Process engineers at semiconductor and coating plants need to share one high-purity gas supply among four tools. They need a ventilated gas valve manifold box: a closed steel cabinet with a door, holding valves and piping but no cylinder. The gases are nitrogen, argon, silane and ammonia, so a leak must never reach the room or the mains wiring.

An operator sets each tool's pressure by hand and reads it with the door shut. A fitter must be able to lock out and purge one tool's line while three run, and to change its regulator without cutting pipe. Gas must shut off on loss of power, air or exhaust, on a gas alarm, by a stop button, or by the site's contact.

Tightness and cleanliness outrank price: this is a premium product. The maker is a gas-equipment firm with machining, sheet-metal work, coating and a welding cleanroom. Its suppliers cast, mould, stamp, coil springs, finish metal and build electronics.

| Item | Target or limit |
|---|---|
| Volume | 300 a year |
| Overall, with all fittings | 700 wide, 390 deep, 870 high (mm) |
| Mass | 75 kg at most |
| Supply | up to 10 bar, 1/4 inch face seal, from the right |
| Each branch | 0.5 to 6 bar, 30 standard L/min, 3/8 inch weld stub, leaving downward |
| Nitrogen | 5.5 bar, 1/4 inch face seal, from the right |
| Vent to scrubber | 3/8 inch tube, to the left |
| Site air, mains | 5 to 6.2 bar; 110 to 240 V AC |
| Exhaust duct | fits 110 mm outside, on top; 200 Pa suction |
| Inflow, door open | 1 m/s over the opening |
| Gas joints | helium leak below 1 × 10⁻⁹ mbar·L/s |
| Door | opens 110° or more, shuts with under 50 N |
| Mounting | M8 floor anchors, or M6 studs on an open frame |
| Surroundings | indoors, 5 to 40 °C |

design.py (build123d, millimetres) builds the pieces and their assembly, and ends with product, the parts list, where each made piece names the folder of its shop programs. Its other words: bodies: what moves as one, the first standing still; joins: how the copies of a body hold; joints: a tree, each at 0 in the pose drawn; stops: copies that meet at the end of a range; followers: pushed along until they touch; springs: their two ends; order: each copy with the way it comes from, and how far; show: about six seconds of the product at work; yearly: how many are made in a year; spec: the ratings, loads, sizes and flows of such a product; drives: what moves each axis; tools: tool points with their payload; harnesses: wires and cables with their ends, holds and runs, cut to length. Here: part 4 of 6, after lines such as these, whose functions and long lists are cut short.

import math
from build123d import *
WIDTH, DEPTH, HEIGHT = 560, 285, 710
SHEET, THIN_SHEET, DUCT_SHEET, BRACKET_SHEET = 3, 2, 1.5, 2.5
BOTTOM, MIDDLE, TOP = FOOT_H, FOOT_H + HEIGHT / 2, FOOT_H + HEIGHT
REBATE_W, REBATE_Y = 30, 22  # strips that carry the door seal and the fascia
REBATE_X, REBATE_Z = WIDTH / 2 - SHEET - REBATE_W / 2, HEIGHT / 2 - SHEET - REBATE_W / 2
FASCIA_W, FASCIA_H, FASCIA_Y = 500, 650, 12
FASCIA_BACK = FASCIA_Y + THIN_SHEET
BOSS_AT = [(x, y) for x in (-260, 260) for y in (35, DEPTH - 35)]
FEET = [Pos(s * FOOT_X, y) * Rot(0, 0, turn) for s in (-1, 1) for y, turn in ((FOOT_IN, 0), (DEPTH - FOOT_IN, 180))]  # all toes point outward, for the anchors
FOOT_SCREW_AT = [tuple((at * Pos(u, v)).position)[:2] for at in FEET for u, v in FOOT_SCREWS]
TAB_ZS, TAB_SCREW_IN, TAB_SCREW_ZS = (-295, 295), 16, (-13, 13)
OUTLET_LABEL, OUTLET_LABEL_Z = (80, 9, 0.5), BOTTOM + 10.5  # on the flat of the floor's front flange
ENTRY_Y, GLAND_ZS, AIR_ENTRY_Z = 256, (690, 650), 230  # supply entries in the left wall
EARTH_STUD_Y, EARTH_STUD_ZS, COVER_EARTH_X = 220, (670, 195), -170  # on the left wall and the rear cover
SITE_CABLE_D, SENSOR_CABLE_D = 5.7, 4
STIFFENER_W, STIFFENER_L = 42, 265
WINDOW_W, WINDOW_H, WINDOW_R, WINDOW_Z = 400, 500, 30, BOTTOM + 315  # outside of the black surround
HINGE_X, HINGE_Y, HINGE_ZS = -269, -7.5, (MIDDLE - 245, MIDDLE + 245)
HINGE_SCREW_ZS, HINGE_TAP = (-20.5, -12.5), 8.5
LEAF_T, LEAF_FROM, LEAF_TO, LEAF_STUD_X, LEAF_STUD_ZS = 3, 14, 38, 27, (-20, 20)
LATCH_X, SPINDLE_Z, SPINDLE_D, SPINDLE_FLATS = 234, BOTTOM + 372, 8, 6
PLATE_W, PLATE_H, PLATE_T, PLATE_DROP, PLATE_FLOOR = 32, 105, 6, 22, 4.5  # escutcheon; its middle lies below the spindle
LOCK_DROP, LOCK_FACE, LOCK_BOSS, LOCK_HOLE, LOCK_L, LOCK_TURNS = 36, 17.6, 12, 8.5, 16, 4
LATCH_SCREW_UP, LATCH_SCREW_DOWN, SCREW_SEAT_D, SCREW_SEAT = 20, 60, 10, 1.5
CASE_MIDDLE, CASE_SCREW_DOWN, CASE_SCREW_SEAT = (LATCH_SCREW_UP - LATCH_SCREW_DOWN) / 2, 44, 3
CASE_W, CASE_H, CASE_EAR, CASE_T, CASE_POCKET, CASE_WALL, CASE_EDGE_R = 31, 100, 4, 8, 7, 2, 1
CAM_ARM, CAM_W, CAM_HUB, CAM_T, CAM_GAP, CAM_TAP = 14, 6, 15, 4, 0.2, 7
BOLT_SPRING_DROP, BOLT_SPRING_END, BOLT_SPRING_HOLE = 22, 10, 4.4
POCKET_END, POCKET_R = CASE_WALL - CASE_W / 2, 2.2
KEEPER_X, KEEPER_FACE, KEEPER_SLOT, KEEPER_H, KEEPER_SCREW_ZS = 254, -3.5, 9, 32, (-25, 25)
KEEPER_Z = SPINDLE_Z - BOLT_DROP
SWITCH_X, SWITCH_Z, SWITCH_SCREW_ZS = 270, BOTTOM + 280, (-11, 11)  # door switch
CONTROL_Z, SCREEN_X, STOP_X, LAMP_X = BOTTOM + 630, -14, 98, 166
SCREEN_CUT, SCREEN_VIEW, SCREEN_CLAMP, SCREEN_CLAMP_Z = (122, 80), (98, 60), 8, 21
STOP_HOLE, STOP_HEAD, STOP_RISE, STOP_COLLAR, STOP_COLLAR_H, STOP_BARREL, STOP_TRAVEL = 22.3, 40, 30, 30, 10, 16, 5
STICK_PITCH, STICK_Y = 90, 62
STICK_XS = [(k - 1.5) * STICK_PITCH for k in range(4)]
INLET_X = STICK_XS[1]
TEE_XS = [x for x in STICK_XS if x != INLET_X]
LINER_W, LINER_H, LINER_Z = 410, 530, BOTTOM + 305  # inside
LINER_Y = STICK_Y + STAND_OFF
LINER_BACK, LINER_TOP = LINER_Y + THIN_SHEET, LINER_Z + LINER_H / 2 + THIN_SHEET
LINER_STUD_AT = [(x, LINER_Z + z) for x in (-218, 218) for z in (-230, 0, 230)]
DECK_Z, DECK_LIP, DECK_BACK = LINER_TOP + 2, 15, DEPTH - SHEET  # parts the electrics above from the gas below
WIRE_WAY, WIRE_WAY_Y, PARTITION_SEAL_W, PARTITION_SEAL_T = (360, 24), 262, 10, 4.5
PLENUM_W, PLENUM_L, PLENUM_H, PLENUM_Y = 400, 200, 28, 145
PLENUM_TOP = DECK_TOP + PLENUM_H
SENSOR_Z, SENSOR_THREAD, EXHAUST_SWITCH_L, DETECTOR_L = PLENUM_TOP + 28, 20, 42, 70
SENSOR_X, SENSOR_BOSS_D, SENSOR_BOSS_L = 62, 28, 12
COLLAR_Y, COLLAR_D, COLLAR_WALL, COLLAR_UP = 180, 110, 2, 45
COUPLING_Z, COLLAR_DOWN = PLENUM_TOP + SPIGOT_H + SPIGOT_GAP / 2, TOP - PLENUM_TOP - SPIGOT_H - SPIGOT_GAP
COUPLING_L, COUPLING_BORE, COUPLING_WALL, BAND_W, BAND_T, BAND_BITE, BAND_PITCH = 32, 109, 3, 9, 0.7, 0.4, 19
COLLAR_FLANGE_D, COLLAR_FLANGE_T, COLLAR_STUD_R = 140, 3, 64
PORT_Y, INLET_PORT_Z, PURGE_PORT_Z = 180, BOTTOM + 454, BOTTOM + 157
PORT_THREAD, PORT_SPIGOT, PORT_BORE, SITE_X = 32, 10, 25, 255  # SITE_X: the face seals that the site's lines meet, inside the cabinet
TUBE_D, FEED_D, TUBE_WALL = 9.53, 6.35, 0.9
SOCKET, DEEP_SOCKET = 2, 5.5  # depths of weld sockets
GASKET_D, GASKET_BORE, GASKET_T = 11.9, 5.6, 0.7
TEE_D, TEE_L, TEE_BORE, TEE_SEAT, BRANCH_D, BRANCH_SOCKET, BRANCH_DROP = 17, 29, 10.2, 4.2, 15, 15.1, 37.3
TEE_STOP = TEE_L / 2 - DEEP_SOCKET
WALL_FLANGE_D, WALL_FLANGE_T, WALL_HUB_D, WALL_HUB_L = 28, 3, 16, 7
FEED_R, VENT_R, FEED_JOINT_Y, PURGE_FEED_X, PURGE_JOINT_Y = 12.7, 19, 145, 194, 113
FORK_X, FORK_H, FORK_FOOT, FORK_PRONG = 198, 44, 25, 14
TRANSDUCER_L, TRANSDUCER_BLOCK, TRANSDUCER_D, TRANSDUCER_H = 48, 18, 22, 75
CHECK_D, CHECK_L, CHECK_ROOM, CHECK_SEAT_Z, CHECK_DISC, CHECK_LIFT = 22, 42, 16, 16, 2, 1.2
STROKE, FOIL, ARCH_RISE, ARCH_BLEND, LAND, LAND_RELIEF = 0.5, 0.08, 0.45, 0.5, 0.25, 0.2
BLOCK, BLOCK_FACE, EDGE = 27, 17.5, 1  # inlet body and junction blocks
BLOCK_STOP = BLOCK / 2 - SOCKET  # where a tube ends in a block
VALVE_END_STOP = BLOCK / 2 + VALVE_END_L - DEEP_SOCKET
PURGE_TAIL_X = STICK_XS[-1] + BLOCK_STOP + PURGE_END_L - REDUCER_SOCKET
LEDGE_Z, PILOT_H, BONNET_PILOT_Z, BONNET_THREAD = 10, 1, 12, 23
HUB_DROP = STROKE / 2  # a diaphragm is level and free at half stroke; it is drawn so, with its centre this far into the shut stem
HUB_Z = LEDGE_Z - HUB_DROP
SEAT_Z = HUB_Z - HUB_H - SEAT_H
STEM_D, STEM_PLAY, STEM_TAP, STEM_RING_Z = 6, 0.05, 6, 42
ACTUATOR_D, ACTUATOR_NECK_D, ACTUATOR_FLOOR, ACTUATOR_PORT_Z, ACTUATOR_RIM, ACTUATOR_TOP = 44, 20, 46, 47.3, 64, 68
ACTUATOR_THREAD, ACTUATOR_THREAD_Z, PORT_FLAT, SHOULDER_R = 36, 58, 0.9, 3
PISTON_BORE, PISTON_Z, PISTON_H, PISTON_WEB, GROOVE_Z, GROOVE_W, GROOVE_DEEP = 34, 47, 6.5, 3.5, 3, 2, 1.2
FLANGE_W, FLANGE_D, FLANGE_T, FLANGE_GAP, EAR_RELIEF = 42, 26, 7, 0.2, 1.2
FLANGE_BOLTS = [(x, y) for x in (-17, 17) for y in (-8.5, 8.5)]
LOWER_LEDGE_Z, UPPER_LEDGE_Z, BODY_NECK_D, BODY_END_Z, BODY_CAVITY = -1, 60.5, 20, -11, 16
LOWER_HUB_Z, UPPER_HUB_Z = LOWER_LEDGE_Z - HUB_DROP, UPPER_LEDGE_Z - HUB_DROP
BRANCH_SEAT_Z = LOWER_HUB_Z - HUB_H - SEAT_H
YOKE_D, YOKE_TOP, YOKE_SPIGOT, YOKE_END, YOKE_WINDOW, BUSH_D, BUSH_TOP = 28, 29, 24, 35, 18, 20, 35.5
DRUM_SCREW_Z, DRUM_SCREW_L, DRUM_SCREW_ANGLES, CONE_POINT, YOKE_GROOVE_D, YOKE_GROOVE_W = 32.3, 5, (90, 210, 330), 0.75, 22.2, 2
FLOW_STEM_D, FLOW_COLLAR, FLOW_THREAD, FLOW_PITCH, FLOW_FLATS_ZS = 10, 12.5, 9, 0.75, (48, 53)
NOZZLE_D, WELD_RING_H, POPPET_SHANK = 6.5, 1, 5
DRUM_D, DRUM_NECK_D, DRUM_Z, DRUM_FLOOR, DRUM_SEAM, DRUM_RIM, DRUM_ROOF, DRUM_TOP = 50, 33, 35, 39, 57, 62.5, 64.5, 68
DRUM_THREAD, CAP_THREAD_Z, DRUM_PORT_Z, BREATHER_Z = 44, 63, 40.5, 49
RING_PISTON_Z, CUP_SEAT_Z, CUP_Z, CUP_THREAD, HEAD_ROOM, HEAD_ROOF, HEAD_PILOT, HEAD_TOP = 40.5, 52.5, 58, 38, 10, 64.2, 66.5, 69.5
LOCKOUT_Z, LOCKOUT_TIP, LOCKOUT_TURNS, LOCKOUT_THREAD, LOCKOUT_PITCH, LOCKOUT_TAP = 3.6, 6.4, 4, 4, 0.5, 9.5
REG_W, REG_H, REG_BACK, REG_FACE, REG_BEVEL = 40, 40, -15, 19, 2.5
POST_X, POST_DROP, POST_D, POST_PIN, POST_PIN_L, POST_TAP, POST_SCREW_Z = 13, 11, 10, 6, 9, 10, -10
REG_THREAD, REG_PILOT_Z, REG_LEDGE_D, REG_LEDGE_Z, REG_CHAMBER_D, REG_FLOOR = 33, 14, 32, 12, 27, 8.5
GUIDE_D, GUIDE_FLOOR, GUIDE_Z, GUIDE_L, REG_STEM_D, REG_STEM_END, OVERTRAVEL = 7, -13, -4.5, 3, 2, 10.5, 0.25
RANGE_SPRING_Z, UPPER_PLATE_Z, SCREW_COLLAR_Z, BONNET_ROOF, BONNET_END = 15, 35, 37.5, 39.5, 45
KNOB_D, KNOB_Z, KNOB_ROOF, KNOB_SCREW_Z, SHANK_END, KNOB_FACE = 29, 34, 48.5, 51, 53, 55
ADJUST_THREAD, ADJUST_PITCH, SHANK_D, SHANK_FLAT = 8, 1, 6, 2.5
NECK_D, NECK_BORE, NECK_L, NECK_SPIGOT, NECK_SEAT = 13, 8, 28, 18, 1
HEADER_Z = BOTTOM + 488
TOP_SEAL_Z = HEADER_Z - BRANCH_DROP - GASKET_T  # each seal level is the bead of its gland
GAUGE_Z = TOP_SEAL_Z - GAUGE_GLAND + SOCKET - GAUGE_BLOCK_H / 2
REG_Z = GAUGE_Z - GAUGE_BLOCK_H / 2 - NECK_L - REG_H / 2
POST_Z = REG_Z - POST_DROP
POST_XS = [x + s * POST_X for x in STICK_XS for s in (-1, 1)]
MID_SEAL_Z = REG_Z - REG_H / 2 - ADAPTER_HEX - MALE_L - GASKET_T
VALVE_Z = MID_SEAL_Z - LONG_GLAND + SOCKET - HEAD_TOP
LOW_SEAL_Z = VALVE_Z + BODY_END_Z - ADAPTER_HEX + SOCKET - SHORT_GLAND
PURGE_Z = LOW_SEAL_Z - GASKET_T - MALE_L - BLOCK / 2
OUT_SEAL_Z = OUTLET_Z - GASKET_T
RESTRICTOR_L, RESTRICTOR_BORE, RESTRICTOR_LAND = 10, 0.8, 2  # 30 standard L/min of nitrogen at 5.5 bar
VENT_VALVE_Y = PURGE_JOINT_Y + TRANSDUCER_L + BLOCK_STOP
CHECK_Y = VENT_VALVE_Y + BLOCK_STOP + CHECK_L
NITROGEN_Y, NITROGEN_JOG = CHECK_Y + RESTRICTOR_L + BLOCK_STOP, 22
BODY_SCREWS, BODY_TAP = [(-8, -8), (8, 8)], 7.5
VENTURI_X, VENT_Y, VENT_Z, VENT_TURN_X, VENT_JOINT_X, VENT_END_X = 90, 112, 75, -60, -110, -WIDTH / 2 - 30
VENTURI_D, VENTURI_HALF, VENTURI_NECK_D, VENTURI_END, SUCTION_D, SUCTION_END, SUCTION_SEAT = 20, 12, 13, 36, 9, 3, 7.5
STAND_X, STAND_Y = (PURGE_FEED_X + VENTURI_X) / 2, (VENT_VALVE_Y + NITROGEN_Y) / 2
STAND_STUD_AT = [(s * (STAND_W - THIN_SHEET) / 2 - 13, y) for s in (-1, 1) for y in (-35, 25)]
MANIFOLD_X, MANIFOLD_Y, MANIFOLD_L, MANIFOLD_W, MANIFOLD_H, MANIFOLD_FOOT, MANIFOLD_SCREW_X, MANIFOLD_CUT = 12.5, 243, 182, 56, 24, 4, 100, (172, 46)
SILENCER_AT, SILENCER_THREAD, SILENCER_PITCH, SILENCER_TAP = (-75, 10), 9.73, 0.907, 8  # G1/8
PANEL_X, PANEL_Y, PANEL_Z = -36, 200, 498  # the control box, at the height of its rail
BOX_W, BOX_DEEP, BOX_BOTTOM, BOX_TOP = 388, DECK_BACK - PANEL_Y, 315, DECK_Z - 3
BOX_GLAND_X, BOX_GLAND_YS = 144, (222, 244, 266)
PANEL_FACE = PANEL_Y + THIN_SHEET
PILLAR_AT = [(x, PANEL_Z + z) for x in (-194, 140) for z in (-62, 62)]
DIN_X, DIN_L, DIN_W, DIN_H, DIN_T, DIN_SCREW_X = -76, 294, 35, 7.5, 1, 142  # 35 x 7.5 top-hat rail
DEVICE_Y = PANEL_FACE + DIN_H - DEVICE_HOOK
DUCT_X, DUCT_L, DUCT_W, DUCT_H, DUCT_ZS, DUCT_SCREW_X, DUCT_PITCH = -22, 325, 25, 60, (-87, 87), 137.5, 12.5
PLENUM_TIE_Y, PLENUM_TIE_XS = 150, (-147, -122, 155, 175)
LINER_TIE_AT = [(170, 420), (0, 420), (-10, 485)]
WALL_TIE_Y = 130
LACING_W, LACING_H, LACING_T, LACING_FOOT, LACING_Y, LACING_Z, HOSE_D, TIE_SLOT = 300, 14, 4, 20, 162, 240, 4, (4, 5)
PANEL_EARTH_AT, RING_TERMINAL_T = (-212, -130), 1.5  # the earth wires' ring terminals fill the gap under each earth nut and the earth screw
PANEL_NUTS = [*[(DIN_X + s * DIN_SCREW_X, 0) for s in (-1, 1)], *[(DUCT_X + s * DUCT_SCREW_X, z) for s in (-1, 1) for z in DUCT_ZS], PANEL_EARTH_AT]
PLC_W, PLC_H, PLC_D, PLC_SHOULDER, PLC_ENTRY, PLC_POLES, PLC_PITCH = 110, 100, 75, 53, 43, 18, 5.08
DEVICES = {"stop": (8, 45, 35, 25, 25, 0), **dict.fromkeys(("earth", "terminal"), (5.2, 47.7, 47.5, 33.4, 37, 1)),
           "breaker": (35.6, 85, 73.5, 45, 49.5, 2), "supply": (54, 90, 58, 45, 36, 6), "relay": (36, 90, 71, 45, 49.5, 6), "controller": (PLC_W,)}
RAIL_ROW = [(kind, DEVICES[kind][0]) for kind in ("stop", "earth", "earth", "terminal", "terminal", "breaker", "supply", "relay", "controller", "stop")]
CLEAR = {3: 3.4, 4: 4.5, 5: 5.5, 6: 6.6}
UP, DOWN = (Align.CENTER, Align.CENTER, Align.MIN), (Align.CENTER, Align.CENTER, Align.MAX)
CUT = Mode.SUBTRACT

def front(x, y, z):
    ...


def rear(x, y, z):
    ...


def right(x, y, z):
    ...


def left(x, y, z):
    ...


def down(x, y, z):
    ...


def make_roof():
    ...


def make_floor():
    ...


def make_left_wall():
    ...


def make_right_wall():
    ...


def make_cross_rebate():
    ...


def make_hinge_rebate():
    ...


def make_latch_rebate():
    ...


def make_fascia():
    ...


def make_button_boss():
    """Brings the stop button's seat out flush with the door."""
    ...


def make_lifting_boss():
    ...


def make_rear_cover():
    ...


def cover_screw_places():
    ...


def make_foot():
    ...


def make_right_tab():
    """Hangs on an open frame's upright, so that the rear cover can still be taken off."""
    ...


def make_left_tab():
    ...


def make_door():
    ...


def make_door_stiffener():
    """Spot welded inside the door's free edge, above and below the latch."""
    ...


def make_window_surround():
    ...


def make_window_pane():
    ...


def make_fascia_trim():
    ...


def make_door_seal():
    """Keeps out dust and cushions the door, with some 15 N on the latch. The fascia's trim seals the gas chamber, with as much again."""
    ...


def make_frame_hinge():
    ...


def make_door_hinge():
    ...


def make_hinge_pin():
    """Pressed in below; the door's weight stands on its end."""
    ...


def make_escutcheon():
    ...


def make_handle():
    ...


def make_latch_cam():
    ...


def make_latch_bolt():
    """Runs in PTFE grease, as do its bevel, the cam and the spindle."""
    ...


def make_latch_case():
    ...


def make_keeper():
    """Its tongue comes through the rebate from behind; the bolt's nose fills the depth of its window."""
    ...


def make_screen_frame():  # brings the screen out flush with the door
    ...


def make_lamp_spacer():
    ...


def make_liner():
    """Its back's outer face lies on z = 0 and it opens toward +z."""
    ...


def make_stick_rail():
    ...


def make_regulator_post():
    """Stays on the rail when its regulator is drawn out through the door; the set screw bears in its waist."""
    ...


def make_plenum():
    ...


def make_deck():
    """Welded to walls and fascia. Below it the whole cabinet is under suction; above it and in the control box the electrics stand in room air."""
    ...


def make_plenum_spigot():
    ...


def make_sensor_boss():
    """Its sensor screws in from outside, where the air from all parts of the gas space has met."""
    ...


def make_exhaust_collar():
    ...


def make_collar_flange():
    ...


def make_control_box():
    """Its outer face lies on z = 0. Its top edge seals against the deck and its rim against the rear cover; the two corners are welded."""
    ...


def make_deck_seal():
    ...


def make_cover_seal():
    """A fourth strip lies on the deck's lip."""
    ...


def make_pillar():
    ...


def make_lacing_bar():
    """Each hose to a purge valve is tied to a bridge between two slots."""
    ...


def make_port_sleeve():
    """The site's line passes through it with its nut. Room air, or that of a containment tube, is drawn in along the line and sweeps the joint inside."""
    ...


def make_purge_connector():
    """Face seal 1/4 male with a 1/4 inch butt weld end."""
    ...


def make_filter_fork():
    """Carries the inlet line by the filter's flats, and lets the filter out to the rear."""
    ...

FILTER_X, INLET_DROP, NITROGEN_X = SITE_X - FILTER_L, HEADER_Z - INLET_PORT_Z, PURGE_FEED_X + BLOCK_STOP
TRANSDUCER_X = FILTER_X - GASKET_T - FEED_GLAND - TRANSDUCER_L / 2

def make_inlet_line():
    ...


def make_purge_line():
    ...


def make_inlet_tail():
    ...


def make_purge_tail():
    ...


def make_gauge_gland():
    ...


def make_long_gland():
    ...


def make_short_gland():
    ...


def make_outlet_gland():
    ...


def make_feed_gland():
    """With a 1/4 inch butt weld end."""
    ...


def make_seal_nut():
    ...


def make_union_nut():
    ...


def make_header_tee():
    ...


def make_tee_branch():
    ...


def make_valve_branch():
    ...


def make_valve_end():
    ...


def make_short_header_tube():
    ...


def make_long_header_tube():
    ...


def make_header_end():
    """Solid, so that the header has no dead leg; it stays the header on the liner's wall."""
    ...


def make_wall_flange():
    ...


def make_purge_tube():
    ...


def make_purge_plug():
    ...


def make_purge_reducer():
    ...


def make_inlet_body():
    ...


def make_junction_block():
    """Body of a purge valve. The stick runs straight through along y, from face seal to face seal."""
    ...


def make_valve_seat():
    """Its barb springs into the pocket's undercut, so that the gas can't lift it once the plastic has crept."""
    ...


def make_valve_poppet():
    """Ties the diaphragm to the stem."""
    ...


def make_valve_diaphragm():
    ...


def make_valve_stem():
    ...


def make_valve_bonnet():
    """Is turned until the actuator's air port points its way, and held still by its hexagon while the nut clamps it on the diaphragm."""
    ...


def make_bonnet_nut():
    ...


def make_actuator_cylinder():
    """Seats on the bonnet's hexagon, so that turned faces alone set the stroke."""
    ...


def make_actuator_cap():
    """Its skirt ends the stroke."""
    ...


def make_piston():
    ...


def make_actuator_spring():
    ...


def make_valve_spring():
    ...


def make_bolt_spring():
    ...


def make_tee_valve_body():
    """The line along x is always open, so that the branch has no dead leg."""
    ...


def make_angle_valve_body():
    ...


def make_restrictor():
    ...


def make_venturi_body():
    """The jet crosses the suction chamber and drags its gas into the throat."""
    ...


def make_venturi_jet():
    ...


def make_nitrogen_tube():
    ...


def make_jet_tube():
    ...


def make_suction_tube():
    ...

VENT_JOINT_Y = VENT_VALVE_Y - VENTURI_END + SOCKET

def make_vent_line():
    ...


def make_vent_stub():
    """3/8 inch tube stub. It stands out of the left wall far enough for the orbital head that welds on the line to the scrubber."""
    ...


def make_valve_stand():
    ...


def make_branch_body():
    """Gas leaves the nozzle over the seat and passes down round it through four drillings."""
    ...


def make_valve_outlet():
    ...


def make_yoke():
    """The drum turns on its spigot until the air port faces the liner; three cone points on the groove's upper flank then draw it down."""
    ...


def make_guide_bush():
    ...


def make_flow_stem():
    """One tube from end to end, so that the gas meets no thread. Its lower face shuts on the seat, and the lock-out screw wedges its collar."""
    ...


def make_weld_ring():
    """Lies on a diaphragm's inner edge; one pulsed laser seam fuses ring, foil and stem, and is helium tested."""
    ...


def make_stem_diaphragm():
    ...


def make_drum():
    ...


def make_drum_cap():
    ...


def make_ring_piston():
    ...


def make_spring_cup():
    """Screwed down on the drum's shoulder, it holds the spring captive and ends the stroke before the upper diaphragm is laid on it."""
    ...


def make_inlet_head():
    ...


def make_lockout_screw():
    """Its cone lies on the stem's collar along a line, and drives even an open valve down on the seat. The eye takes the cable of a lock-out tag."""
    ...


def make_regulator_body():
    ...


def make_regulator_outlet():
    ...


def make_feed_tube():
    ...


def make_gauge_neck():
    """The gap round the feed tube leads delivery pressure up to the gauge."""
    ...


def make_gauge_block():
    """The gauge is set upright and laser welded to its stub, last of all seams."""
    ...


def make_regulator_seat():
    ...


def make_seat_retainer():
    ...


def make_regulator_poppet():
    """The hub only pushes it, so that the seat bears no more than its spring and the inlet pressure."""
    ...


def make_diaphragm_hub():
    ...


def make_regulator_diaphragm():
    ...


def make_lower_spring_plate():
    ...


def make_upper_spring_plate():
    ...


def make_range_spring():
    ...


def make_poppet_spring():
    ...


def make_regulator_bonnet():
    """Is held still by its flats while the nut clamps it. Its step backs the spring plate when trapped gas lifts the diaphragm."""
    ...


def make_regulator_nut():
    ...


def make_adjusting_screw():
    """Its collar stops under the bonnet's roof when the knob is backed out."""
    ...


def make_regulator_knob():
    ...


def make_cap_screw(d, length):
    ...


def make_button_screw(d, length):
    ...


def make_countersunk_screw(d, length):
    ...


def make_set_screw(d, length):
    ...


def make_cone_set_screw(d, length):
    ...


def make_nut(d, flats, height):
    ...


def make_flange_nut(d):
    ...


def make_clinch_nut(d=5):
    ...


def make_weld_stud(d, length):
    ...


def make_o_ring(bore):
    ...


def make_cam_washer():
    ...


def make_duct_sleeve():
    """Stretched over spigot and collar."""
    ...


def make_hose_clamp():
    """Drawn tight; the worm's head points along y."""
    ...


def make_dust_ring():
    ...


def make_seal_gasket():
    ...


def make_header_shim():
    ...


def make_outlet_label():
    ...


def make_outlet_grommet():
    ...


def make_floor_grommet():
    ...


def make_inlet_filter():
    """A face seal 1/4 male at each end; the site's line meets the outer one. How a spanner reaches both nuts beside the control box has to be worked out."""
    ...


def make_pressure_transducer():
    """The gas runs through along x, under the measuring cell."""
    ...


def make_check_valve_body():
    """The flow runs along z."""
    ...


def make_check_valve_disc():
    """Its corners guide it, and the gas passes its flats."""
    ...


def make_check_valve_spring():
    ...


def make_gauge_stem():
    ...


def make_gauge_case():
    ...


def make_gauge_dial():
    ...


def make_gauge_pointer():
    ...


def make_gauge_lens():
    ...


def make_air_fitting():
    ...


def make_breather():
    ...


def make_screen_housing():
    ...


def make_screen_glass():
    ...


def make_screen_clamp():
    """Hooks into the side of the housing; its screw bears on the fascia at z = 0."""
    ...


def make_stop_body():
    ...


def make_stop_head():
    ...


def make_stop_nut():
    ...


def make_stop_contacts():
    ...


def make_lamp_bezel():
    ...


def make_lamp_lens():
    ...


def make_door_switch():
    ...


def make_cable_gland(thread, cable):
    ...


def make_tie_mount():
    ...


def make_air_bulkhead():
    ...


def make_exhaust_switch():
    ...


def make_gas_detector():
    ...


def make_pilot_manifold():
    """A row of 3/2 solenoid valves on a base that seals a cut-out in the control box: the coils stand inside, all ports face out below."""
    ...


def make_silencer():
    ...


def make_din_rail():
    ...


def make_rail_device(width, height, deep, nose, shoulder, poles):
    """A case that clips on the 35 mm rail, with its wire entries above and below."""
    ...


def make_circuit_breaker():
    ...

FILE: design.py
def make_controller():
    with BuildPart() as housing:
        add(make_rail_device(PLC_W, PLC_H, PLC_D, PLC_H / 2, PLC_SHOULDER, 0))
        with Locations((0, 0, PLC_ENTRY)):
            with GridLocations(PLC_PITCH, PLC_H, PLC_POLES, 2):
                Box(3, 12, 3, mode=CUT)  # wire entries
        with Locations((0, 0, PLC_SHOULDER)):
            with GridLocations(PLC_PITCH, PLC_H - 10, PLC_POLES, 2):
                Hole(1.8, 3)  # terminal screws
    return housing.part


def make_wire_duct():
    with BuildPart() as duct:
        Box(DUCT_L, DUCT_W, DUCT_H, align=UP)
        with Locations((0, 0, 2)):
            Box(DUCT_L, DUCT_W - 3, DUCT_H, align=UP, mode=CUT)
        with Locations((0, 0, 10)):
            with GridLocations(DUCT_PITCH, 0, round(DUCT_L / DUCT_PITCH) - 1, 1):
                Box(7, DUCT_W, DUCT_H, align=UP, mode=CUT)
        with Locations((0, -DUCT_W / 2, DUCT_H - 2), (0, DUCT_W / 2, DUCT_H - 2)):
            Box(DUCT_L, 1.2, 2.2, align=DOWN, mode=CUT)  # grooves for the lid
        with GridLocations(2 * DUCT_SCREW_X, 0, 2, 1):
            Hole(CLEAR[4] / 2)
    return duct.part


def make_duct_lid():
    side = DUCT_W / 2
    with BuildPart() as lid:
        with BuildSketch(Plane.YZ):
            Polygon((0, 0), (side, 0), (side, -2.05), (side - 0.5, -2.05), (side - 0.5, -2.6), (side, -4), (side + 1.2, -4), (side + 1.2, 1.4), (0, 1.4), align=None)
            mirror(about=Plane.YZ)
        extrude(amount=DUCT_L / 2, both=True)
    return lid.part


# ================================================================ places of the modules
SIDES = (-1, 1)
DOOR_AT, WINDOW_AT = front(0, 0, MIDDLE), front(0, 0, WINDOW_Z)
HINGES = [Pos(HINGE_X, HINGE_Y, z) for z in HINGE_ZS]
LATCH, LATCH_INSIDE = front(LATCH_X, 0, SPINDLE_Z), front(LATCH_X, SHEET, SPINDLE_Z)
BOLT_SPRING_AT = LATCH_INSIDE * right(POCKET_END, -BOLT_SPRING_DROP, -CASE_POCKET / 2)
DOOR_STUDS = [rear(HINGE_X + LEAF_STUD_X, SHEET, z + v) for z in HINGE_ZS for v in LEAF_STUD_ZS]
EARTH_STUDS = [*[right(SHEET - WIDTH / 2, EARTH_STUD_Y, z) for z in EARTH_STUD_ZS], front(COVER_EARTH_X, DEPTH, EARTH_STUD_ZS[1])]
PANEL_EARTH = rear(PANEL_EARTH_AT[0], PANEL_FACE, PANEL_Z + PANEL_EARTH_AT[1])
COVER_SCREWS = [rear(x, DEPTH, MIDDLE + z) for x, z in cover_screw_places()]

TAB_SCREWS = [rear(s * (WIDTH / 2 - TAB_SCREW_IN), DEPTH, MIDDLE + z + v) for s in SIDES for z in TAB_ZS for v in TAB_SCREW_ZS]
SCREEN_CLAMPS = [rear(SCREEN_X, FASCIA_BACK, CONTROL_Z) * Rot(0, 0, turn) * Pos((SCREEN_CUT[0] - 1 + SCREEN_CLAMP) / 2, s * SCREEN_CLAMP_Z) for turn in (180, 0) for s in SIDES]
COLLAR_STUDS = [down(0, COLLAR_Y, TOP) * place for place in PolarLocations(COLLAR_STUD_R, 4, 45)]
PORTS = [right(WIDTH / 2, PORT_Y, z) for z in (INLET_PORT_Z, PURGE_PORT_Z)]
ENTRIES = [left(-WIDTH / 2, ENTRY_Y, z) for z in (*GLAND_ZS, AIR_ENTRY_Z)]
VENT_ENTRY = right(SHEET - WIDTH / 2, ENTRY_Y, VENT_Z)
BOX_ENTRIES = [down(BOX_GLAND_X, y, BOX_BOTTOM) for y in BOX_GLAND_YS]
SENSORS = [left(-SENSOR_X, COLLAR_Y, SENSOR_Z), right(SENSOR_X, COLLAR_Y, SENSOR_Z)]
TIE_MOUNTS = [Pos(x, PLENUM_TIE_Y, PLENUM_TOP) * Rot(0, 0, 90) for x in PLENUM_TIE_XS]
TIE_MOUNTS += [rear(x, LINER_BACK, z) * Rot(0, 0, 90) for x, z in LINER_TIE_AT]
TIE_MOUNTS += [left(WIDTH / 2 - SHEET, WALL_TIE_Y, SWITCH_Z) * Rot(0, 0, 90)]
HEADER_SIDES = [left(0, STICK_Y, HEADER_Z), right(0, STICK_Y, HEADER_Z)]
INLET = Pos(INLET_X, STICK_Y, HEADER_Z)
VENTURI = front(VENTURI_X, VENT_VALVE_Y, PURGE_Z)
# two keep process gas out of the nitrogen supply, in the purge feed and the venturi's feed; the third keeps the scrubber's air out of the header
CHECKS = [front(PURGE_FEED_X, CHECK_Y, PURGE_Z), *[left(PURGE_FEED_X - BLOCK_STOP, y, PURGE_Z) for y in (NITROGEN_Y, VENT_VALVE_Y)]]
TRANSDUCERS = [Pos(TRANSDUCER_X, PORT_Y, INLET_PORT_Z), Pos(PURGE_FEED_X, PURGE_JOINT_Y + TRANSDUCER_L / 2, PURGE_Z) * Rot(0, 0, 90)]
STAND, MANIFOLD = Pos(STAND_X, STAND_Y, BOTTOM + SHEET), Pos(MANIFOLD_X, MANIFOLD_Y, BOX_BOTTOM + THIN_SHEET)
STAND_STUDS = [STAND * Pos(x, y) for x, y in STAND_STUD_AT]
MANIFOLD_SCREWS = [MANIFOLD * Pos(s * MANIFOLD_SCREW_X, 0) for s in SIDES]
STATION_BODIES = [Pos(x, y, PURGE_Z) * Rot(0, 0, turn) for x, y, turn in ((PURGE_FEED_X, NITROGEN_Y, 180), (PURGE_FEED_X, VENT_VALVE_Y, 90), (VENTURI_X, NITROGEN_Y, 180))]
BODY_SCREW_AT = [at * down(u, v, -BLOCK / 2 - THIN_SHEET) for at in STATION_BODIES for u, v in BODY_SCREWS]
INLET_SIDES = [INLET * left(0, 0, 0), INLET * right(0, 0, 0)]
BLOCKS = [rear(x, STICK_Y, PURGE_Z) for x in STICK_XS]
STATION_CARTRIDGES = [Pos(at.position) * Rot(0, 0, 90) for at in STATION_BODIES]  # nitrogen, vent and venturi valve
CARTRIDGES = [INLET, *[block * Rot(0, 0, 180) for block in BLOCKS], *STATION_CARTRIDGES]
BRANCH = len(CARTRIDGES)  # the branch valves' seats, rings and fittings are numbered on from here
VALVES = [Pos(x, STICK_Y, VALVE_Z) for x in STICK_XS]
PISTONS = [*[at * Pos(0, 0, PISTON_Z) for at in CARTRIDGES], *[at * Pos(0, 0, RING_PISTON_Z) for at in VALVES]]
AIR_PORTS = [*[at * rear(0, ACTUATOR_D / 2 - PORT_FLAT, ACTUATOR_PORT_Z) for at in CARTRIDGES], *[at * rear(0, DRUM_D / 2 - PORT_FLAT, DRUM_PORT_Z) for at in VALVES]]
STEM_ENDS = [at * end for at in VALVES for end in (Pos(0, 0, LOWER_HUB_Z), down(0, 0, UPPER_HUB_Z + FOIL))]
DRUM_SCREWS = [at * Rot(0, 0, angle) * right(YOKE_GROOVE_D / 2 + DRUM_SCREW_L, 0, DRUM_SCREW_Z) for at in VALVES for angle in DRUM_SCREW_ANGLES]
REGULATORS = [front(x, STICK_Y, REG_Z) for x in STICK_XS]
GAUGES = [front(x, STICK_Y, GAUGE_Z) for x in STICK_XS]
TOP_SEALS, MID_SEALS, OUT_SEALS = ([Pos(x, STICK_Y, z) for x in STICK_XS] for z in (TOP_SEAL_Z, MID_SEAL_Z, OUT_SEAL_Z))
LOW_SEALS = [down(x, STICK_Y, LOW_SEAL_Z) for x in STICK_XS]
FILTER_SEAL = right(FILTER_X - GASKET_T, PORT_Y, INLET_PORT_Z)


def lifted(places, z):
    return [at * Pos(0, 0, z) for at in places]


def on_rail(kind):
    """Places of that kind of device in the row on the rail."""
    start = DIN_X - sum(w for _, w in RAIL_ROW) / 2
    return [rear(start + sum(w for _, w in RAIL_ROW[:k]) + width / 2, DEVICE_Y, PANEL_Z) for k, (name, width) in enumerate(RAIL_ROW) if name == kind]


def each(places, piece):
    return [at * piece for at in places]


if __name__ == "__main__":
    assembly = Compound(children=[
        down(0, DEPTH / 2, BOTTOM) * make_floor(),  # Floor-1
        Pos(0, DEPTH / 2, TOP) * make_roof(),  # Roof-1
        Pos(-WIDTH / 2, 0, MIDDLE) * make_left_wall(),  # Left wall-1
        Pos(WIDTH / 2, 0, MIDDLE) * make_right_wall(),  # Right wall-1
        *each([front(0, REBATE_Y, MIDDLE + s * REBATE_Z) for s in SIDES], make_cross_rebate()),  # Cross rebate
        front(-REBATE_X, REBATE_Y, MIDDLE) * make_hinge_rebate(),  # Hinge rebate-1
        front(REBATE_X, REBATE_Y, MIDDLE) * make_latch_rebate(),  # Latch rebate-1
        front(0, FASCIA_Y, MIDDLE) * make_fascia(),  # Fascia-1
        front(STOP_X, 0, CONTROL_Z) * make_button_boss(),  # Button boss-1
        front(0, FASCIA_Y, WINDOW_Z) * make_fascia_trim(),  # Fascia trim-1
        front(0, REBATE_Y, MIDDLE) * make_door_seal(),  # Door seal-1
        *each([Pos(x, y, TOP) for x, y in BOSS_AT], make_lifting_boss()),  # Lifting boss
        *each([Pos(x, y, TOP) for x, y in BOSS_AT], make_countersunk_screw(6, 12)),  # Roof screw
        rear(0, DEPTH, MIDDLE) * make_rear_cover(),  # Rear cover-1
        front(0, DEPTH, DECK_Z + DECK_LIP) * make_cover_seal(),  # Cover seal-1
        *each(lifted(COVER_SCREWS, SHEET), make_button_screw(5, 10)),  # Cover screw
        *each([at * down(0, 0, -SHEET) for at in COVER_SCREWS], make_clinch_nut()),  # Cover nut
        *each(FEET, make_foot()),  # Foot
        *each([down(x, y, BOTTOM - BRACKET_SHEET) for x, y in FOOT_SCREW_AT], make_button_screw(5, 10)),  # Foot screw
        *each([Pos(x, y, BOTTOM + SHEET) for x, y in FOOT_SCREW_AT], make_clinch_nut()),  # Foot nut
        *each([Pos(-WIDTH / 2, DEPTH, MIDDLE + z) for z in TAB_ZS], make_left_tab()),  # Left tab
        *each([Pos(WIDTH / 2, DEPTH, MIDDLE + z) for z in TAB_ZS], make_right_tab()),  # Right tab
        *each(lifted(TAB_SCREWS, BRACKET_SHEET), make_button_screw(5, 10)),  # Tab screw
        *each([at * down(0, 0, -SHEET) for at in TAB_SCREWS], make_clinch_nut()),  # Tab nut
        *each([Pos(x, STICK_Y, BOTTOM + SHEET) for x in STICK_XS], make_floor_grommet()),  # Floor grommet
        *each([front(x, 0, OUTLET_LABEL_Z) for x in STICK_XS], make_outlet_label()),  # Outlet label
        *each(EARTH_STUDS, make_weld_stud(4, 8)),  # Earth stud
        *each(lifted(EARTH_STUDS, RING_TERMINAL_T), make_flange_nut(4)),  # Earth nut
        *each(ENTRIES[:2], make_cable_gland(16, SITE_CABLE_D)),  # Cable gland
        ENTRIES[2] * make_air_bulkhead(),  # Air bulkhead-1
        VENT_ENTRY * make_cable_gland(16, TUBE_D),  # Vent gland-1
        *each([at * down(0, 0, -SHEET) for at in (*ENTRIES, VENT_ENTRY)], make_nut(16, 22, 5)),  # Entry nut
        DOOR_AT * make_door(),  # Door-1
        *each([LATCH_INSIDE * down(0, CASE_MIDDLE + s * (CASE_H + STIFFENER_L + 2) / 2, 0) for s in SIDES], make_door_stiffener()),  # Door stiffener
        WINDOW_AT * make_window_surround(),  # Window surround-1
        WINDOW_AT * make_window_pane(),  # Window pane-1
        *each(HINGES, make_frame_hinge()),  # Frame hinge
        *each(HINGES, make_door_hinge()),  # Door hinge
        *each(HINGES, make_hinge_pin()),  # Hinge pin
        *each([rear(HINGE_X, SHEET, z + v) for z in HINGE_ZS for v in HINGE_SCREW_ZS], make_cap_screw(4, 10)),  # Hinge screw
        *each(DOOR_STUDS, make_weld_stud(4, 8)),  # Hinge stud
        *each(lifted(DOOR_STUDS, LEAF_T), make_flange_nut(4)),  # Hinge nut
        LATCH * make_escutcheon(),  # Escutcheon-1
        LATCH * make_handle(),  # Handle-1
        LATCH * Pos(0, -LOCK_DROP, LOCK_FACE) * make_set_screw(8, LOCK_L),  # Lock screw-1
        LATCH_INSIDE * make_latch_case(),  # Latch case-1
        LATCH_INSIDE * make_latch_bolt(),  # Latch bolt-1
        BOLT_SPRING_AT * make_bolt_spring(),  # Bolt spring-1
        LATCH_INSIDE * Pos(0, 0, -CAM_GAP) * make_latch_cam(),  # Latch cam-1
        LATCH_INSIDE * down(0, 0, -CAM_GAP - CAM_T) * make_cam_washer(),  # Cam washer-1
        LATCH_INSIDE * down(0, 0, -CAM_GAP - CAM_T - 0.5) * make_button_screw(3, 6),  # Cam screw-1
        *each([LATCH * Pos(0, LATCH_SCREW_UP, PLATE_T - SCREW_SEAT), LATCH_INSIDE * down(0, -LATCH_SCREW_DOWN, -CASE_EAR), LATCH_INSIDE * down(0, -CASE_SCREW_DOWN, CASE_SCREW_SEAT - CASE_T)], make_button_screw(4, 12)),  # Latch screw
        front(KEEPER_X, REBATE_Y + SHEET, KEEPER_Z) * make_keeper(),  # Keeper-1
        *each([rear(KEEPER_X, REBATE_Y + SHEET + BRACKET_SHEET, KEEPER_Z + v) for v in KEEPER_SCREW_ZS], make_cap_screw(3, 6)),  # Keeper screw
        front(SWITCH_X, REBATE_Y, SWITCH_Z) * make_door_switch(),  # Door switch-1
        *each([rear(SWITCH_X, REBATE_Y + SHEET, SWITCH_Z + v) for v in SWITCH_SCREW_ZS], make_cap_screw(3, 8)),  # Switch screw
        front(SCREEN_X, FASCIA_Y, CONTROL_Z) * make_screen_frame(),  # Screen frame-1
        front(SCREEN_X, 0, CONTROL_Z) * make_screen_housing(),  # Screen housing-1
        front(SCREEN_X, 0, CONTROL_Z) * make_screen_glass(),  # Screen glass-1
        *each(SCREEN_CLAMPS, make_screen_clamp()),  # Screen clamp
        *each(lifted(SCREEN_CLAMPS, 20), make_cap_screw(4, 20)),  # Screen screw
        front(STOP_X, 0, CONTROL_Z) * make_stop_body(),  # Stop button body-1
        front(STOP_X, 0, CONTROL_Z) * make_stop_head(),  # Stop button head-1
        rear(STOP_X, THIN_SHEET, CONTROL_Z) * make_stop_nut(),  # Stop button nut-1
        rear(STOP_X, STOP_BARREL, CONTROL_Z) * make_stop_contacts(),  # Stop button contacts-1
        front(LAMP_X, FASCIA_Y, CONTROL_Z) * make_lamp_spacer(),  # Lamp spacer-1
        front(LAMP_X, 0, CONTROL_Z) * make_lamp_bezel(),  # Lamp bezel-1
        front(LAMP_X, 0, CONTROL_Z) * make_lamp_lens(),  # Lamp lens-1
        rear(LAMP_X, FASCIA_BACK, CONTROL_Z) * make_nut(19, 22, 3),  # Lamp nut-1
        front(0, LINER_BACK, LINER_Z) * make_liner(),  # Liner-1
        *each([rear(x, FASCIA_BACK, z) for x, z in LINER_STUD_AT], make_weld_stud(5, 12)),  # Liner stud
        *each([rear(x, FASCIA_BACK + THIN_SHEET, z) for x, z in LINER_STUD_AT], make_flange_nut(5)),  # Liner nut
        *each([Pos(x, STICK_Y, LINER_Z - LINER_H / 2) for x in STICK_XS], make_outlet_grommet()),  # Outlet grommet
        rear(0, LINER_BACK, POST_Z) * make_stick_rail(),  # Stick rail-1
        *each([front(x, LINER_Y, POST_Z) for x in POST_XS], make_regulator_post()),  # Regulator post
        *each([rear(x, LINER_BACK + THIN_SHEET, POST_Z) for x in POST_XS], make_cap_screw(5, 12)),  # Post screw
        *each([down(x, STICK_Y - POST_SCREW_Z, POST_Z - (POST_PIN - 1) / 2 - 6) for x in POST_XS], make_set_screw(4, 6)),  # Regulator screw
        Pos(0, 0, DECK_Z) * make_deck(),  # Deck-1
        down(PANEL_X, DEPTH - PARTITION_SEAL_T, DECK_Z) * make_deck_seal(),  # Deck seal-1
        Pos(0, PLENUM_Y, PLENUM_TOP) * make_plenum(),  # Plenum-1
        Pos(0, COLLAR_Y, PLENUM_TOP) * make_plenum_spigot(),  # Plenum spigot-1
        Pos(0, COLLAR_Y, COUPLING_Z - COUPLING_L / 2) * make_duct_sleeve(),  # Duct sleeve-1
        *each([Pos(0, COLLAR_Y, COUPLING_Z + s * BAND_PITCH / 2) for s in SIDES], make_hose_clamp()),  # Hose clamp
        SENSORS[0] * make_exhaust_switch(),  # Exhaust switch-1
        SENSORS[1] * make_gas_detector(),  # Gas detector-1
        *each(lifted(SENSORS, -SENSOR_BOSS_L), make_sensor_boss()),  # Sensor boss
        *each(TIE_MOUNTS, make_tie_mount()),  # Tie mount
        Pos(0, COLLAR_Y, TOP - COLLAR_DOWN) * make_exhaust_collar(),  # Exhaust collar-1
        Pos(0, COLLAR_Y, TOP) * make_collar_flange(),  # Collar flange-1
        *each(COLLAR_STUDS, make_weld_stud(4, 10)),  # Collar stud
        *each(lifted(COLLAR_STUDS, SHEET), make_flange_nut(4)),  # Collar nut
        *each(PORTS, make_port_sleeve()),  # Port sleeve
        *each([at * down(0, 0, -SHEET) for at in PORTS], make_nut(PORT_THREAD, 36, 5)),  # Port nut
        Pos(INLET_X, FEED_JOINT_Y, HEADER_Z) * make_inlet_line(),  # Inlet line-1
        right(FILTER_X, PORT_Y, INLET_PORT_Z) * Rot(0, 0, 90) * make_inlet_filter(),  # Inlet filter-1
        rear(FORK_X, LINER_BACK, INLET_PORT_Z) * make_filter_fork(),  # Filter fork-1
        *each(TRANSDUCERS, make_pressure_transducer()),  # Pressure transducer
        Pos(NITROGEN_X, NITROGEN_Y, PURGE_Z) * make_purge_line(),  # Purge line-1
        right(SITE_X, PORT_Y, PURGE_PORT_Z) * make_purge_connector(),  # Purge connector-1
        STAND * make_valve_stand(),  # Valve stand-1
        *each(STAND_STUDS, make_weld_stud(5, 12)),  # Stand stud
        *each(lifted(STAND_STUDS, THIN_SHEET), make_flange_nut(5)),  # Stand nut
        *each(STATION_BODIES[:2], make_tee_valve_body()),  # Tee valve body
        STATION_BODIES[2] * make_angle_valve_body(),  # Angle valve body-1
        *each(BODY_SCREW_AT, make_button_screw(5, 8)),  # Body screw
        right(VENTURI_X + BLOCK_STOP, NITROGEN_Y, PURGE_Z) * make_nitrogen_tube(),  # Nitrogen tube-1
        front(VENTURI_X, NITROGEN_Y - BLOCK_STOP, PURGE_Z) * make_jet_tube(),  # Jet tube-1
        VENTURI * make_venturi_jet(),  # Venturi jet-1
        VENTURI * make_venturi_body(),  # Venturi body-1
        VENTURI * right(SUCTION_SEAT, 0, 0) * make_suction_tube(),  # Suction tube-1
        Pos(VENTURI_X, VENT_JOINT_Y, PURGE_Z) * make_vent_line(),  # Vent line-1
        right(VENT_END_X, ENTRY_Y, VENT_Z) * make_vent_stub(),  # Vent stub-1
        CHECKS[0] * Pos(0, 0, -RESTRICTOR_L) * make_restrictor(),  # Restrictor-1
        *each(CHECKS, make_check_valve_body()),  # Check valve body
        *each(lifted(CHECKS, CHECK_SEAT_Z), make_check_valve_disc()),  # Check valve disc
        *each(lifted(CHECKS, CHECK_SEAT_Z + CHECK_DISC), make_check_valve_spring()),  # Check valve spring
        INLET * make_inlet_body(),  # Inlet body-1
        INLET * rear(0, BLOCK_STOP, 0) * make_inlet_tail(),  # Inlet tail-1
        INLET * down(0, 0, -BRANCH_DROP) * make_valve_branch(),  # Valve branch-1
        *each(lifted(INLET_SIDES, BLOCK / 2), make_valve_end()),  # Valve end
        *each(lifted(INLET_SIDES, VALVE_END_STOP), make_short_header_tube()),  # Short header tube
        right(STICK_XS[2] + TEE_STOP, STICK_Y, HEADER_Z) * make_long_header_tube(),  # Long header tube-1
        *each([Pos(x, STICK_Y, HEADER_Z) for x in TEE_XS], make_header_tee()),  # Header tee
        *each([down(x, STICK_Y, HEADER_Z - BRANCH_DROP) for x in TEE_XS], make_tee_branch()),  # Tee branch
        *each(lifted(HEADER_SIDES, STICK_XS[-1] + TEE_STOP), make_header_end()),  # Header end
        *each([at * down(0, 0, LINER_W / 2) for at in HEADER_SIDES], make_wall_flange()),  # Wall flange
        *each([at * down(0, 0, LINER_W / 2 - WALL_FLANGE_T) for at in HEADER_SIDES], make_header_shim()),  # Header shim
        *each(lifted(HEADER_SIDES, LINER_W / 2 + THIN_SHEET), make_button_screw(6, 16)),  # Header screw
        *each(BLOCKS, make_junction_block()),  # Junction block
        *each([at * right(BLOCK_STOP, 0, 0) for at in BLOCKS[:-1]], make_purge_tube()),  # Purge tube
        BLOCKS[0] * left(-BLOCK_STOP, 0, 0) * make_purge_plug(),  # Purge plug-1
        BLOCKS[-1] * right(BLOCK_STOP, 0, 0) * make_purge_reducer(),  # Purge reducer-1
        Pos(PURGE_TAIL_X, STICK_Y, PURGE_Z) * make_purge_tail(),  # Purge tail-1
        *each(TOP_SEALS, make_gauge_gland()),  # Gauge gland
        *each(MID_SEALS, make_long_gland()),  # Long gland
        *each(LOW_SEALS, make_short_gland()),  # Short gland
        *each(OUT_SEALS, make_outlet_gland()),  # Outlet gland
        FILTER_SEAL * make_feed_gland(),  # Feed gland-1
        *each(TOP_SEALS + MID_SEALS + OUT_SEALS + [FILTER_SEAL], make_seal_nut()),  # Seal nut
        *each(LOW_SEALS, make_union_nut()),  # Union nut
        *each(TOP_SEALS + MID_SEALS + LOW_SEALS + OUT_SEALS + [FILTER_SEAL], make_seal_gasket()),  # Seal gasket
        *each(lifted(CARTRIDGES, SEAT_Z) + lifted(VALVES, BRANCH_SEAT_Z), make_valve_seat()),  # Valve seat
        *each(lifted(CARTRIDGES, HUB_Z), make_valve_poppet()),  # Valve poppet
        *each(lifted(CARTRIDGES, LEDGE_Z), make_valve_diaphragm()),  # Valve diaphragm
        *each(CARTRIDGES, make_valve_stem()),  # Valve stem
        *each(CARTRIDGES, make_valve_bonnet()),  # Valve bonnet
        *each(CARTRIDGES, make_bonnet_nut()),  # Bonnet nut
        *each(lifted(CARTRIDGES, STEM_RING_Z + GROOVE_W / 2), make_o_ring(STEM_D)),  # Stem O-ring
        *each(CARTRIDGES, make_actuator_cylinder()),  # Actuator cylinder
        *each(CARTRIDGES, make_actuator_cap()),  # Actuator cap
        *each(PISTONS[:BRANCH], make_piston()),  # Piston
        *each(PISTONS[BRANCH:], make_ring_piston()),  # Ring piston
        *each(lifted(PISTONS, GROOVE_Z + GROOVE_W / 2), make_o_ring(31.5)),  # Piston O-ring
        *each(lifted(PISTONS[:BRANCH], PISTON_WEB), make_actuator_spring()),  # Actuator spring
        *each(lifted(PISTONS[BRANCH:], PISTON_WEB), make_valve_spring()),  # Valve spring
        *each(AIR_PORTS, make_air_fitting()),  # Air fitting
        *each(VALVES, make_branch_body()),  # Branch body
        *each(lifted(VALVES, BODY_END_Z), make_valve_outlet()),  # Valve outlet
        *each(VALVES, make_yoke()),  # Yoke
        *each([at * Pos(u, v, FLANGE_T) for at in VALVES for u, v in FLANGE_BOLTS], make_cap_screw(3, 18)),  # Flange screw
        *each([at * down(u, v, -FLANGE_T) for at in VALVES for u, v in FLANGE_BOLTS], make_nut(3, 5.5, 2.4)),  # Flange nut
        *each([at * right(LOCKOUT_TIP, 0, LOCKOUT_Z) for at in VALVES], make_lockout_screw()),  # Lockout screw
        *each(VALVES, make_guide_bush()),  # Guide bush
        *each(VALVES, make_flow_stem()),  # Flow stem
        *each(lifted(STEM_ENDS, -WELD_RING_H), make_weld_ring()),  # Weld ring

        *each([Pos(0, 0, HUB_DROP) * at for at in STEM_ENDS], make_stem_diaphragm()),  # Stem diaphragm
        *each(lifted(VALVES, BUSH_TOP + GROOVE_W / 2), make_o_ring(FLOW_STEM_D)),  # Drum O-ring
        *each(VALVES, make_drum()),  # Drum
        *each(DRUM_SCREWS, make_cone_set_screw(3, DRUM_SCREW_L)),  # Drum screw
        *each(VALVES, make_spring_cup()),  # Spring cup
        *each(VALVES, make_inlet_head()),  # Inlet head
        *each(VALVES, make_drum_cap()),  # Drum cap
        *each(lifted(VALVES, HEAD_PILOT), make_dust_ring()),  # Dust ring
        *each([at * front(0, PORT_FLAT - DRUM_D / 2, BREATHER_Z) for at in VALVES], make_breather()),  # Breather
        *each(REGULATORS, make_regulator_body()),  # Regulator body
        *each([at * down(0, 0, GASKET_T) for at in MID_SEALS], make_regulator_outlet()),  # Regulator outlet
        *each([Pos(x, STICK_Y, REG_Z + REG_H / 2 - NECK_SEAT - SOCKET) for x in STICK_XS], make_feed_tube()),  # Feed tube
        *each([Pos(x, STICK_Y, REG_Z + REG_H / 2) for x in STICK_XS], make_gauge_neck()),  # Gauge neck
        *each([Pos(x, STICK_Y, GAUGE_Z) for x in STICK_XS], make_gauge_block()),  # Gauge block
        *each(lifted(REGULATORS, GUIDE_FLOOR), make_poppet_spring()),  # Poppet spring
        *each(REGULATORS, make_regulator_poppet()),  # Regulator poppet
        *each(REGULATORS, make_regulator_seat()),  # Regulator seat
        *each(REGULATORS, make_seat_retainer()),  # Seat retainer
        *each(REGULATORS, make_diaphragm_hub()),  # Diaphragm hub
        *each(lifted(REGULATORS, REG_LEDGE_Z), make_regulator_diaphragm()),  # Regulator diaphragm
        *each(REGULATORS, make_lower_spring_plate()),  # Lower spring plate
        *each(lifted(REGULATORS, RANGE_SPRING_Z), make_range_spring()),  # Range spring
        *each(REGULATORS, make_upper_spring_plate()),  # Upper spring plate
        *each(REGULATORS, make_adjusting_screw()),  # Adjusting screw
        *each(REGULATORS, make_regulator_bonnet()),  # Regulator bonnet
        *each(REGULATORS, make_regulator_nut()),  # Regulator nut
        *each(REGULATORS, make_regulator_knob()),  # Regulator knob
        *each([at * front(0, -SHANK_FLAT - 10, KNOB_SCREW_Z) for at in REGULATORS], make_set_screw(3, 10)),  # Knob screw
        *each(GAUGES, make_gauge_stem()),  # Gauge stem
        *each(GAUGES, make_gauge_case()),  # Gauge case
        *each(GAUGES, make_gauge_dial()),  # Gauge dial
        *each(GAUGES, make_gauge_pointer()),  # Gauge pointer
        *each(GAUGES, make_gauge_lens()),  # Gauge lens
        MANIFOLD * make_pilot_manifold(),  # Pilot manifold-1
        MANIFOLD * down(*SILENCER_AT, 0) * make_silencer(),  # Silencer-1
        *each([at * down(0, 0, -THIN_SHEET) for at in MANIFOLD_SCREWS], make_button_screw(4, 12)),  # Manifold screw
        *each(lifted(MANIFOLD_SCREWS, MANIFOLD_FOOT), make_flange_nut(4)),  # Manifold nut
        rear(0, LINER_BACK, LACING_Z) * make_lacing_bar(),  # Lacing bar-1
        *each([rear(x, LINER_BACK, z) for x, z in PILLAR_AT], make_pillar()),  # Pillar
        *each([rear(x, PANEL_FACE, z) for x, z in PILLAR_AT], make_button_screw(5, 12)),  # Plate screw
        front(PANEL_X, PANEL_Y, PANEL_Z) * make_control_box(),  # Control box-1
        *each(BOX_ENTRIES, make_cable_gland(12, SENSOR_CABLE_D)),  # Box gland
        *each([at * down(0, 0, -THIN_SHEET) for at in BOX_ENTRIES], make_nut(12, 15, 3)),  # Box gland nut
        *each([front(x, PANEL_Y, PANEL_Z + z) for x, z in PANEL_NUTS], make_clinch_nut(4)),  # Plate nut
        PANEL_EARTH * Pos(0, 0, RING_TERMINAL_T) * make_button_screw(4, 6),  # Earth screw-1
        rear(DIN_X, PANEL_FACE, PANEL_Z) * make_din_rail(),  # DIN rail-1
        *each([rear(DIN_X + s * DIN_SCREW_X, PANEL_FACE + DIN_T, PANEL_Z) for s in SIDES], make_button_screw(4, 6)),  # Rail screw
        *each(on_rail("stop"), make_rail_device(*DEVICES["stop"])),  # End stop
        *each(on_rail("earth"), make_rail_device(*DEVICES["earth"])),  # Earth terminal
        *each(on_rail("terminal"), make_rail_device(*DEVICES["terminal"])),  # Terminal
        *each(on_rail("breaker"), make_circuit_breaker()),  # Circuit breaker
        *each(on_rail("supply"), make_rail_device(*DEVICES["supply"])),  # Power supply
        *each(on_rail("relay"), make_rail_device(*DEVICES["relay"])),  # Safety relay
        *each(on_rail("controller"), make_controller()),  # Controller
        *each([rear(DUCT_X, PANEL_FACE, PANEL_Z + z) for z in DUCT_ZS], make_wire_duct()),  # Wire duct
        *each([rear(DUCT_X, PANEL_FACE + DUCT_H, PANEL_Z + z) for z in DUCT_ZS], make_duct_lid()),  # Duct lid
        *each([rear(DUCT_X + s * DUCT_SCREW_X, PANEL_FACE + 2, PANEL_Z + z) for z in DUCT_ZS for s in SIDES], make_button_screw(4, 6)),  # Duct screw
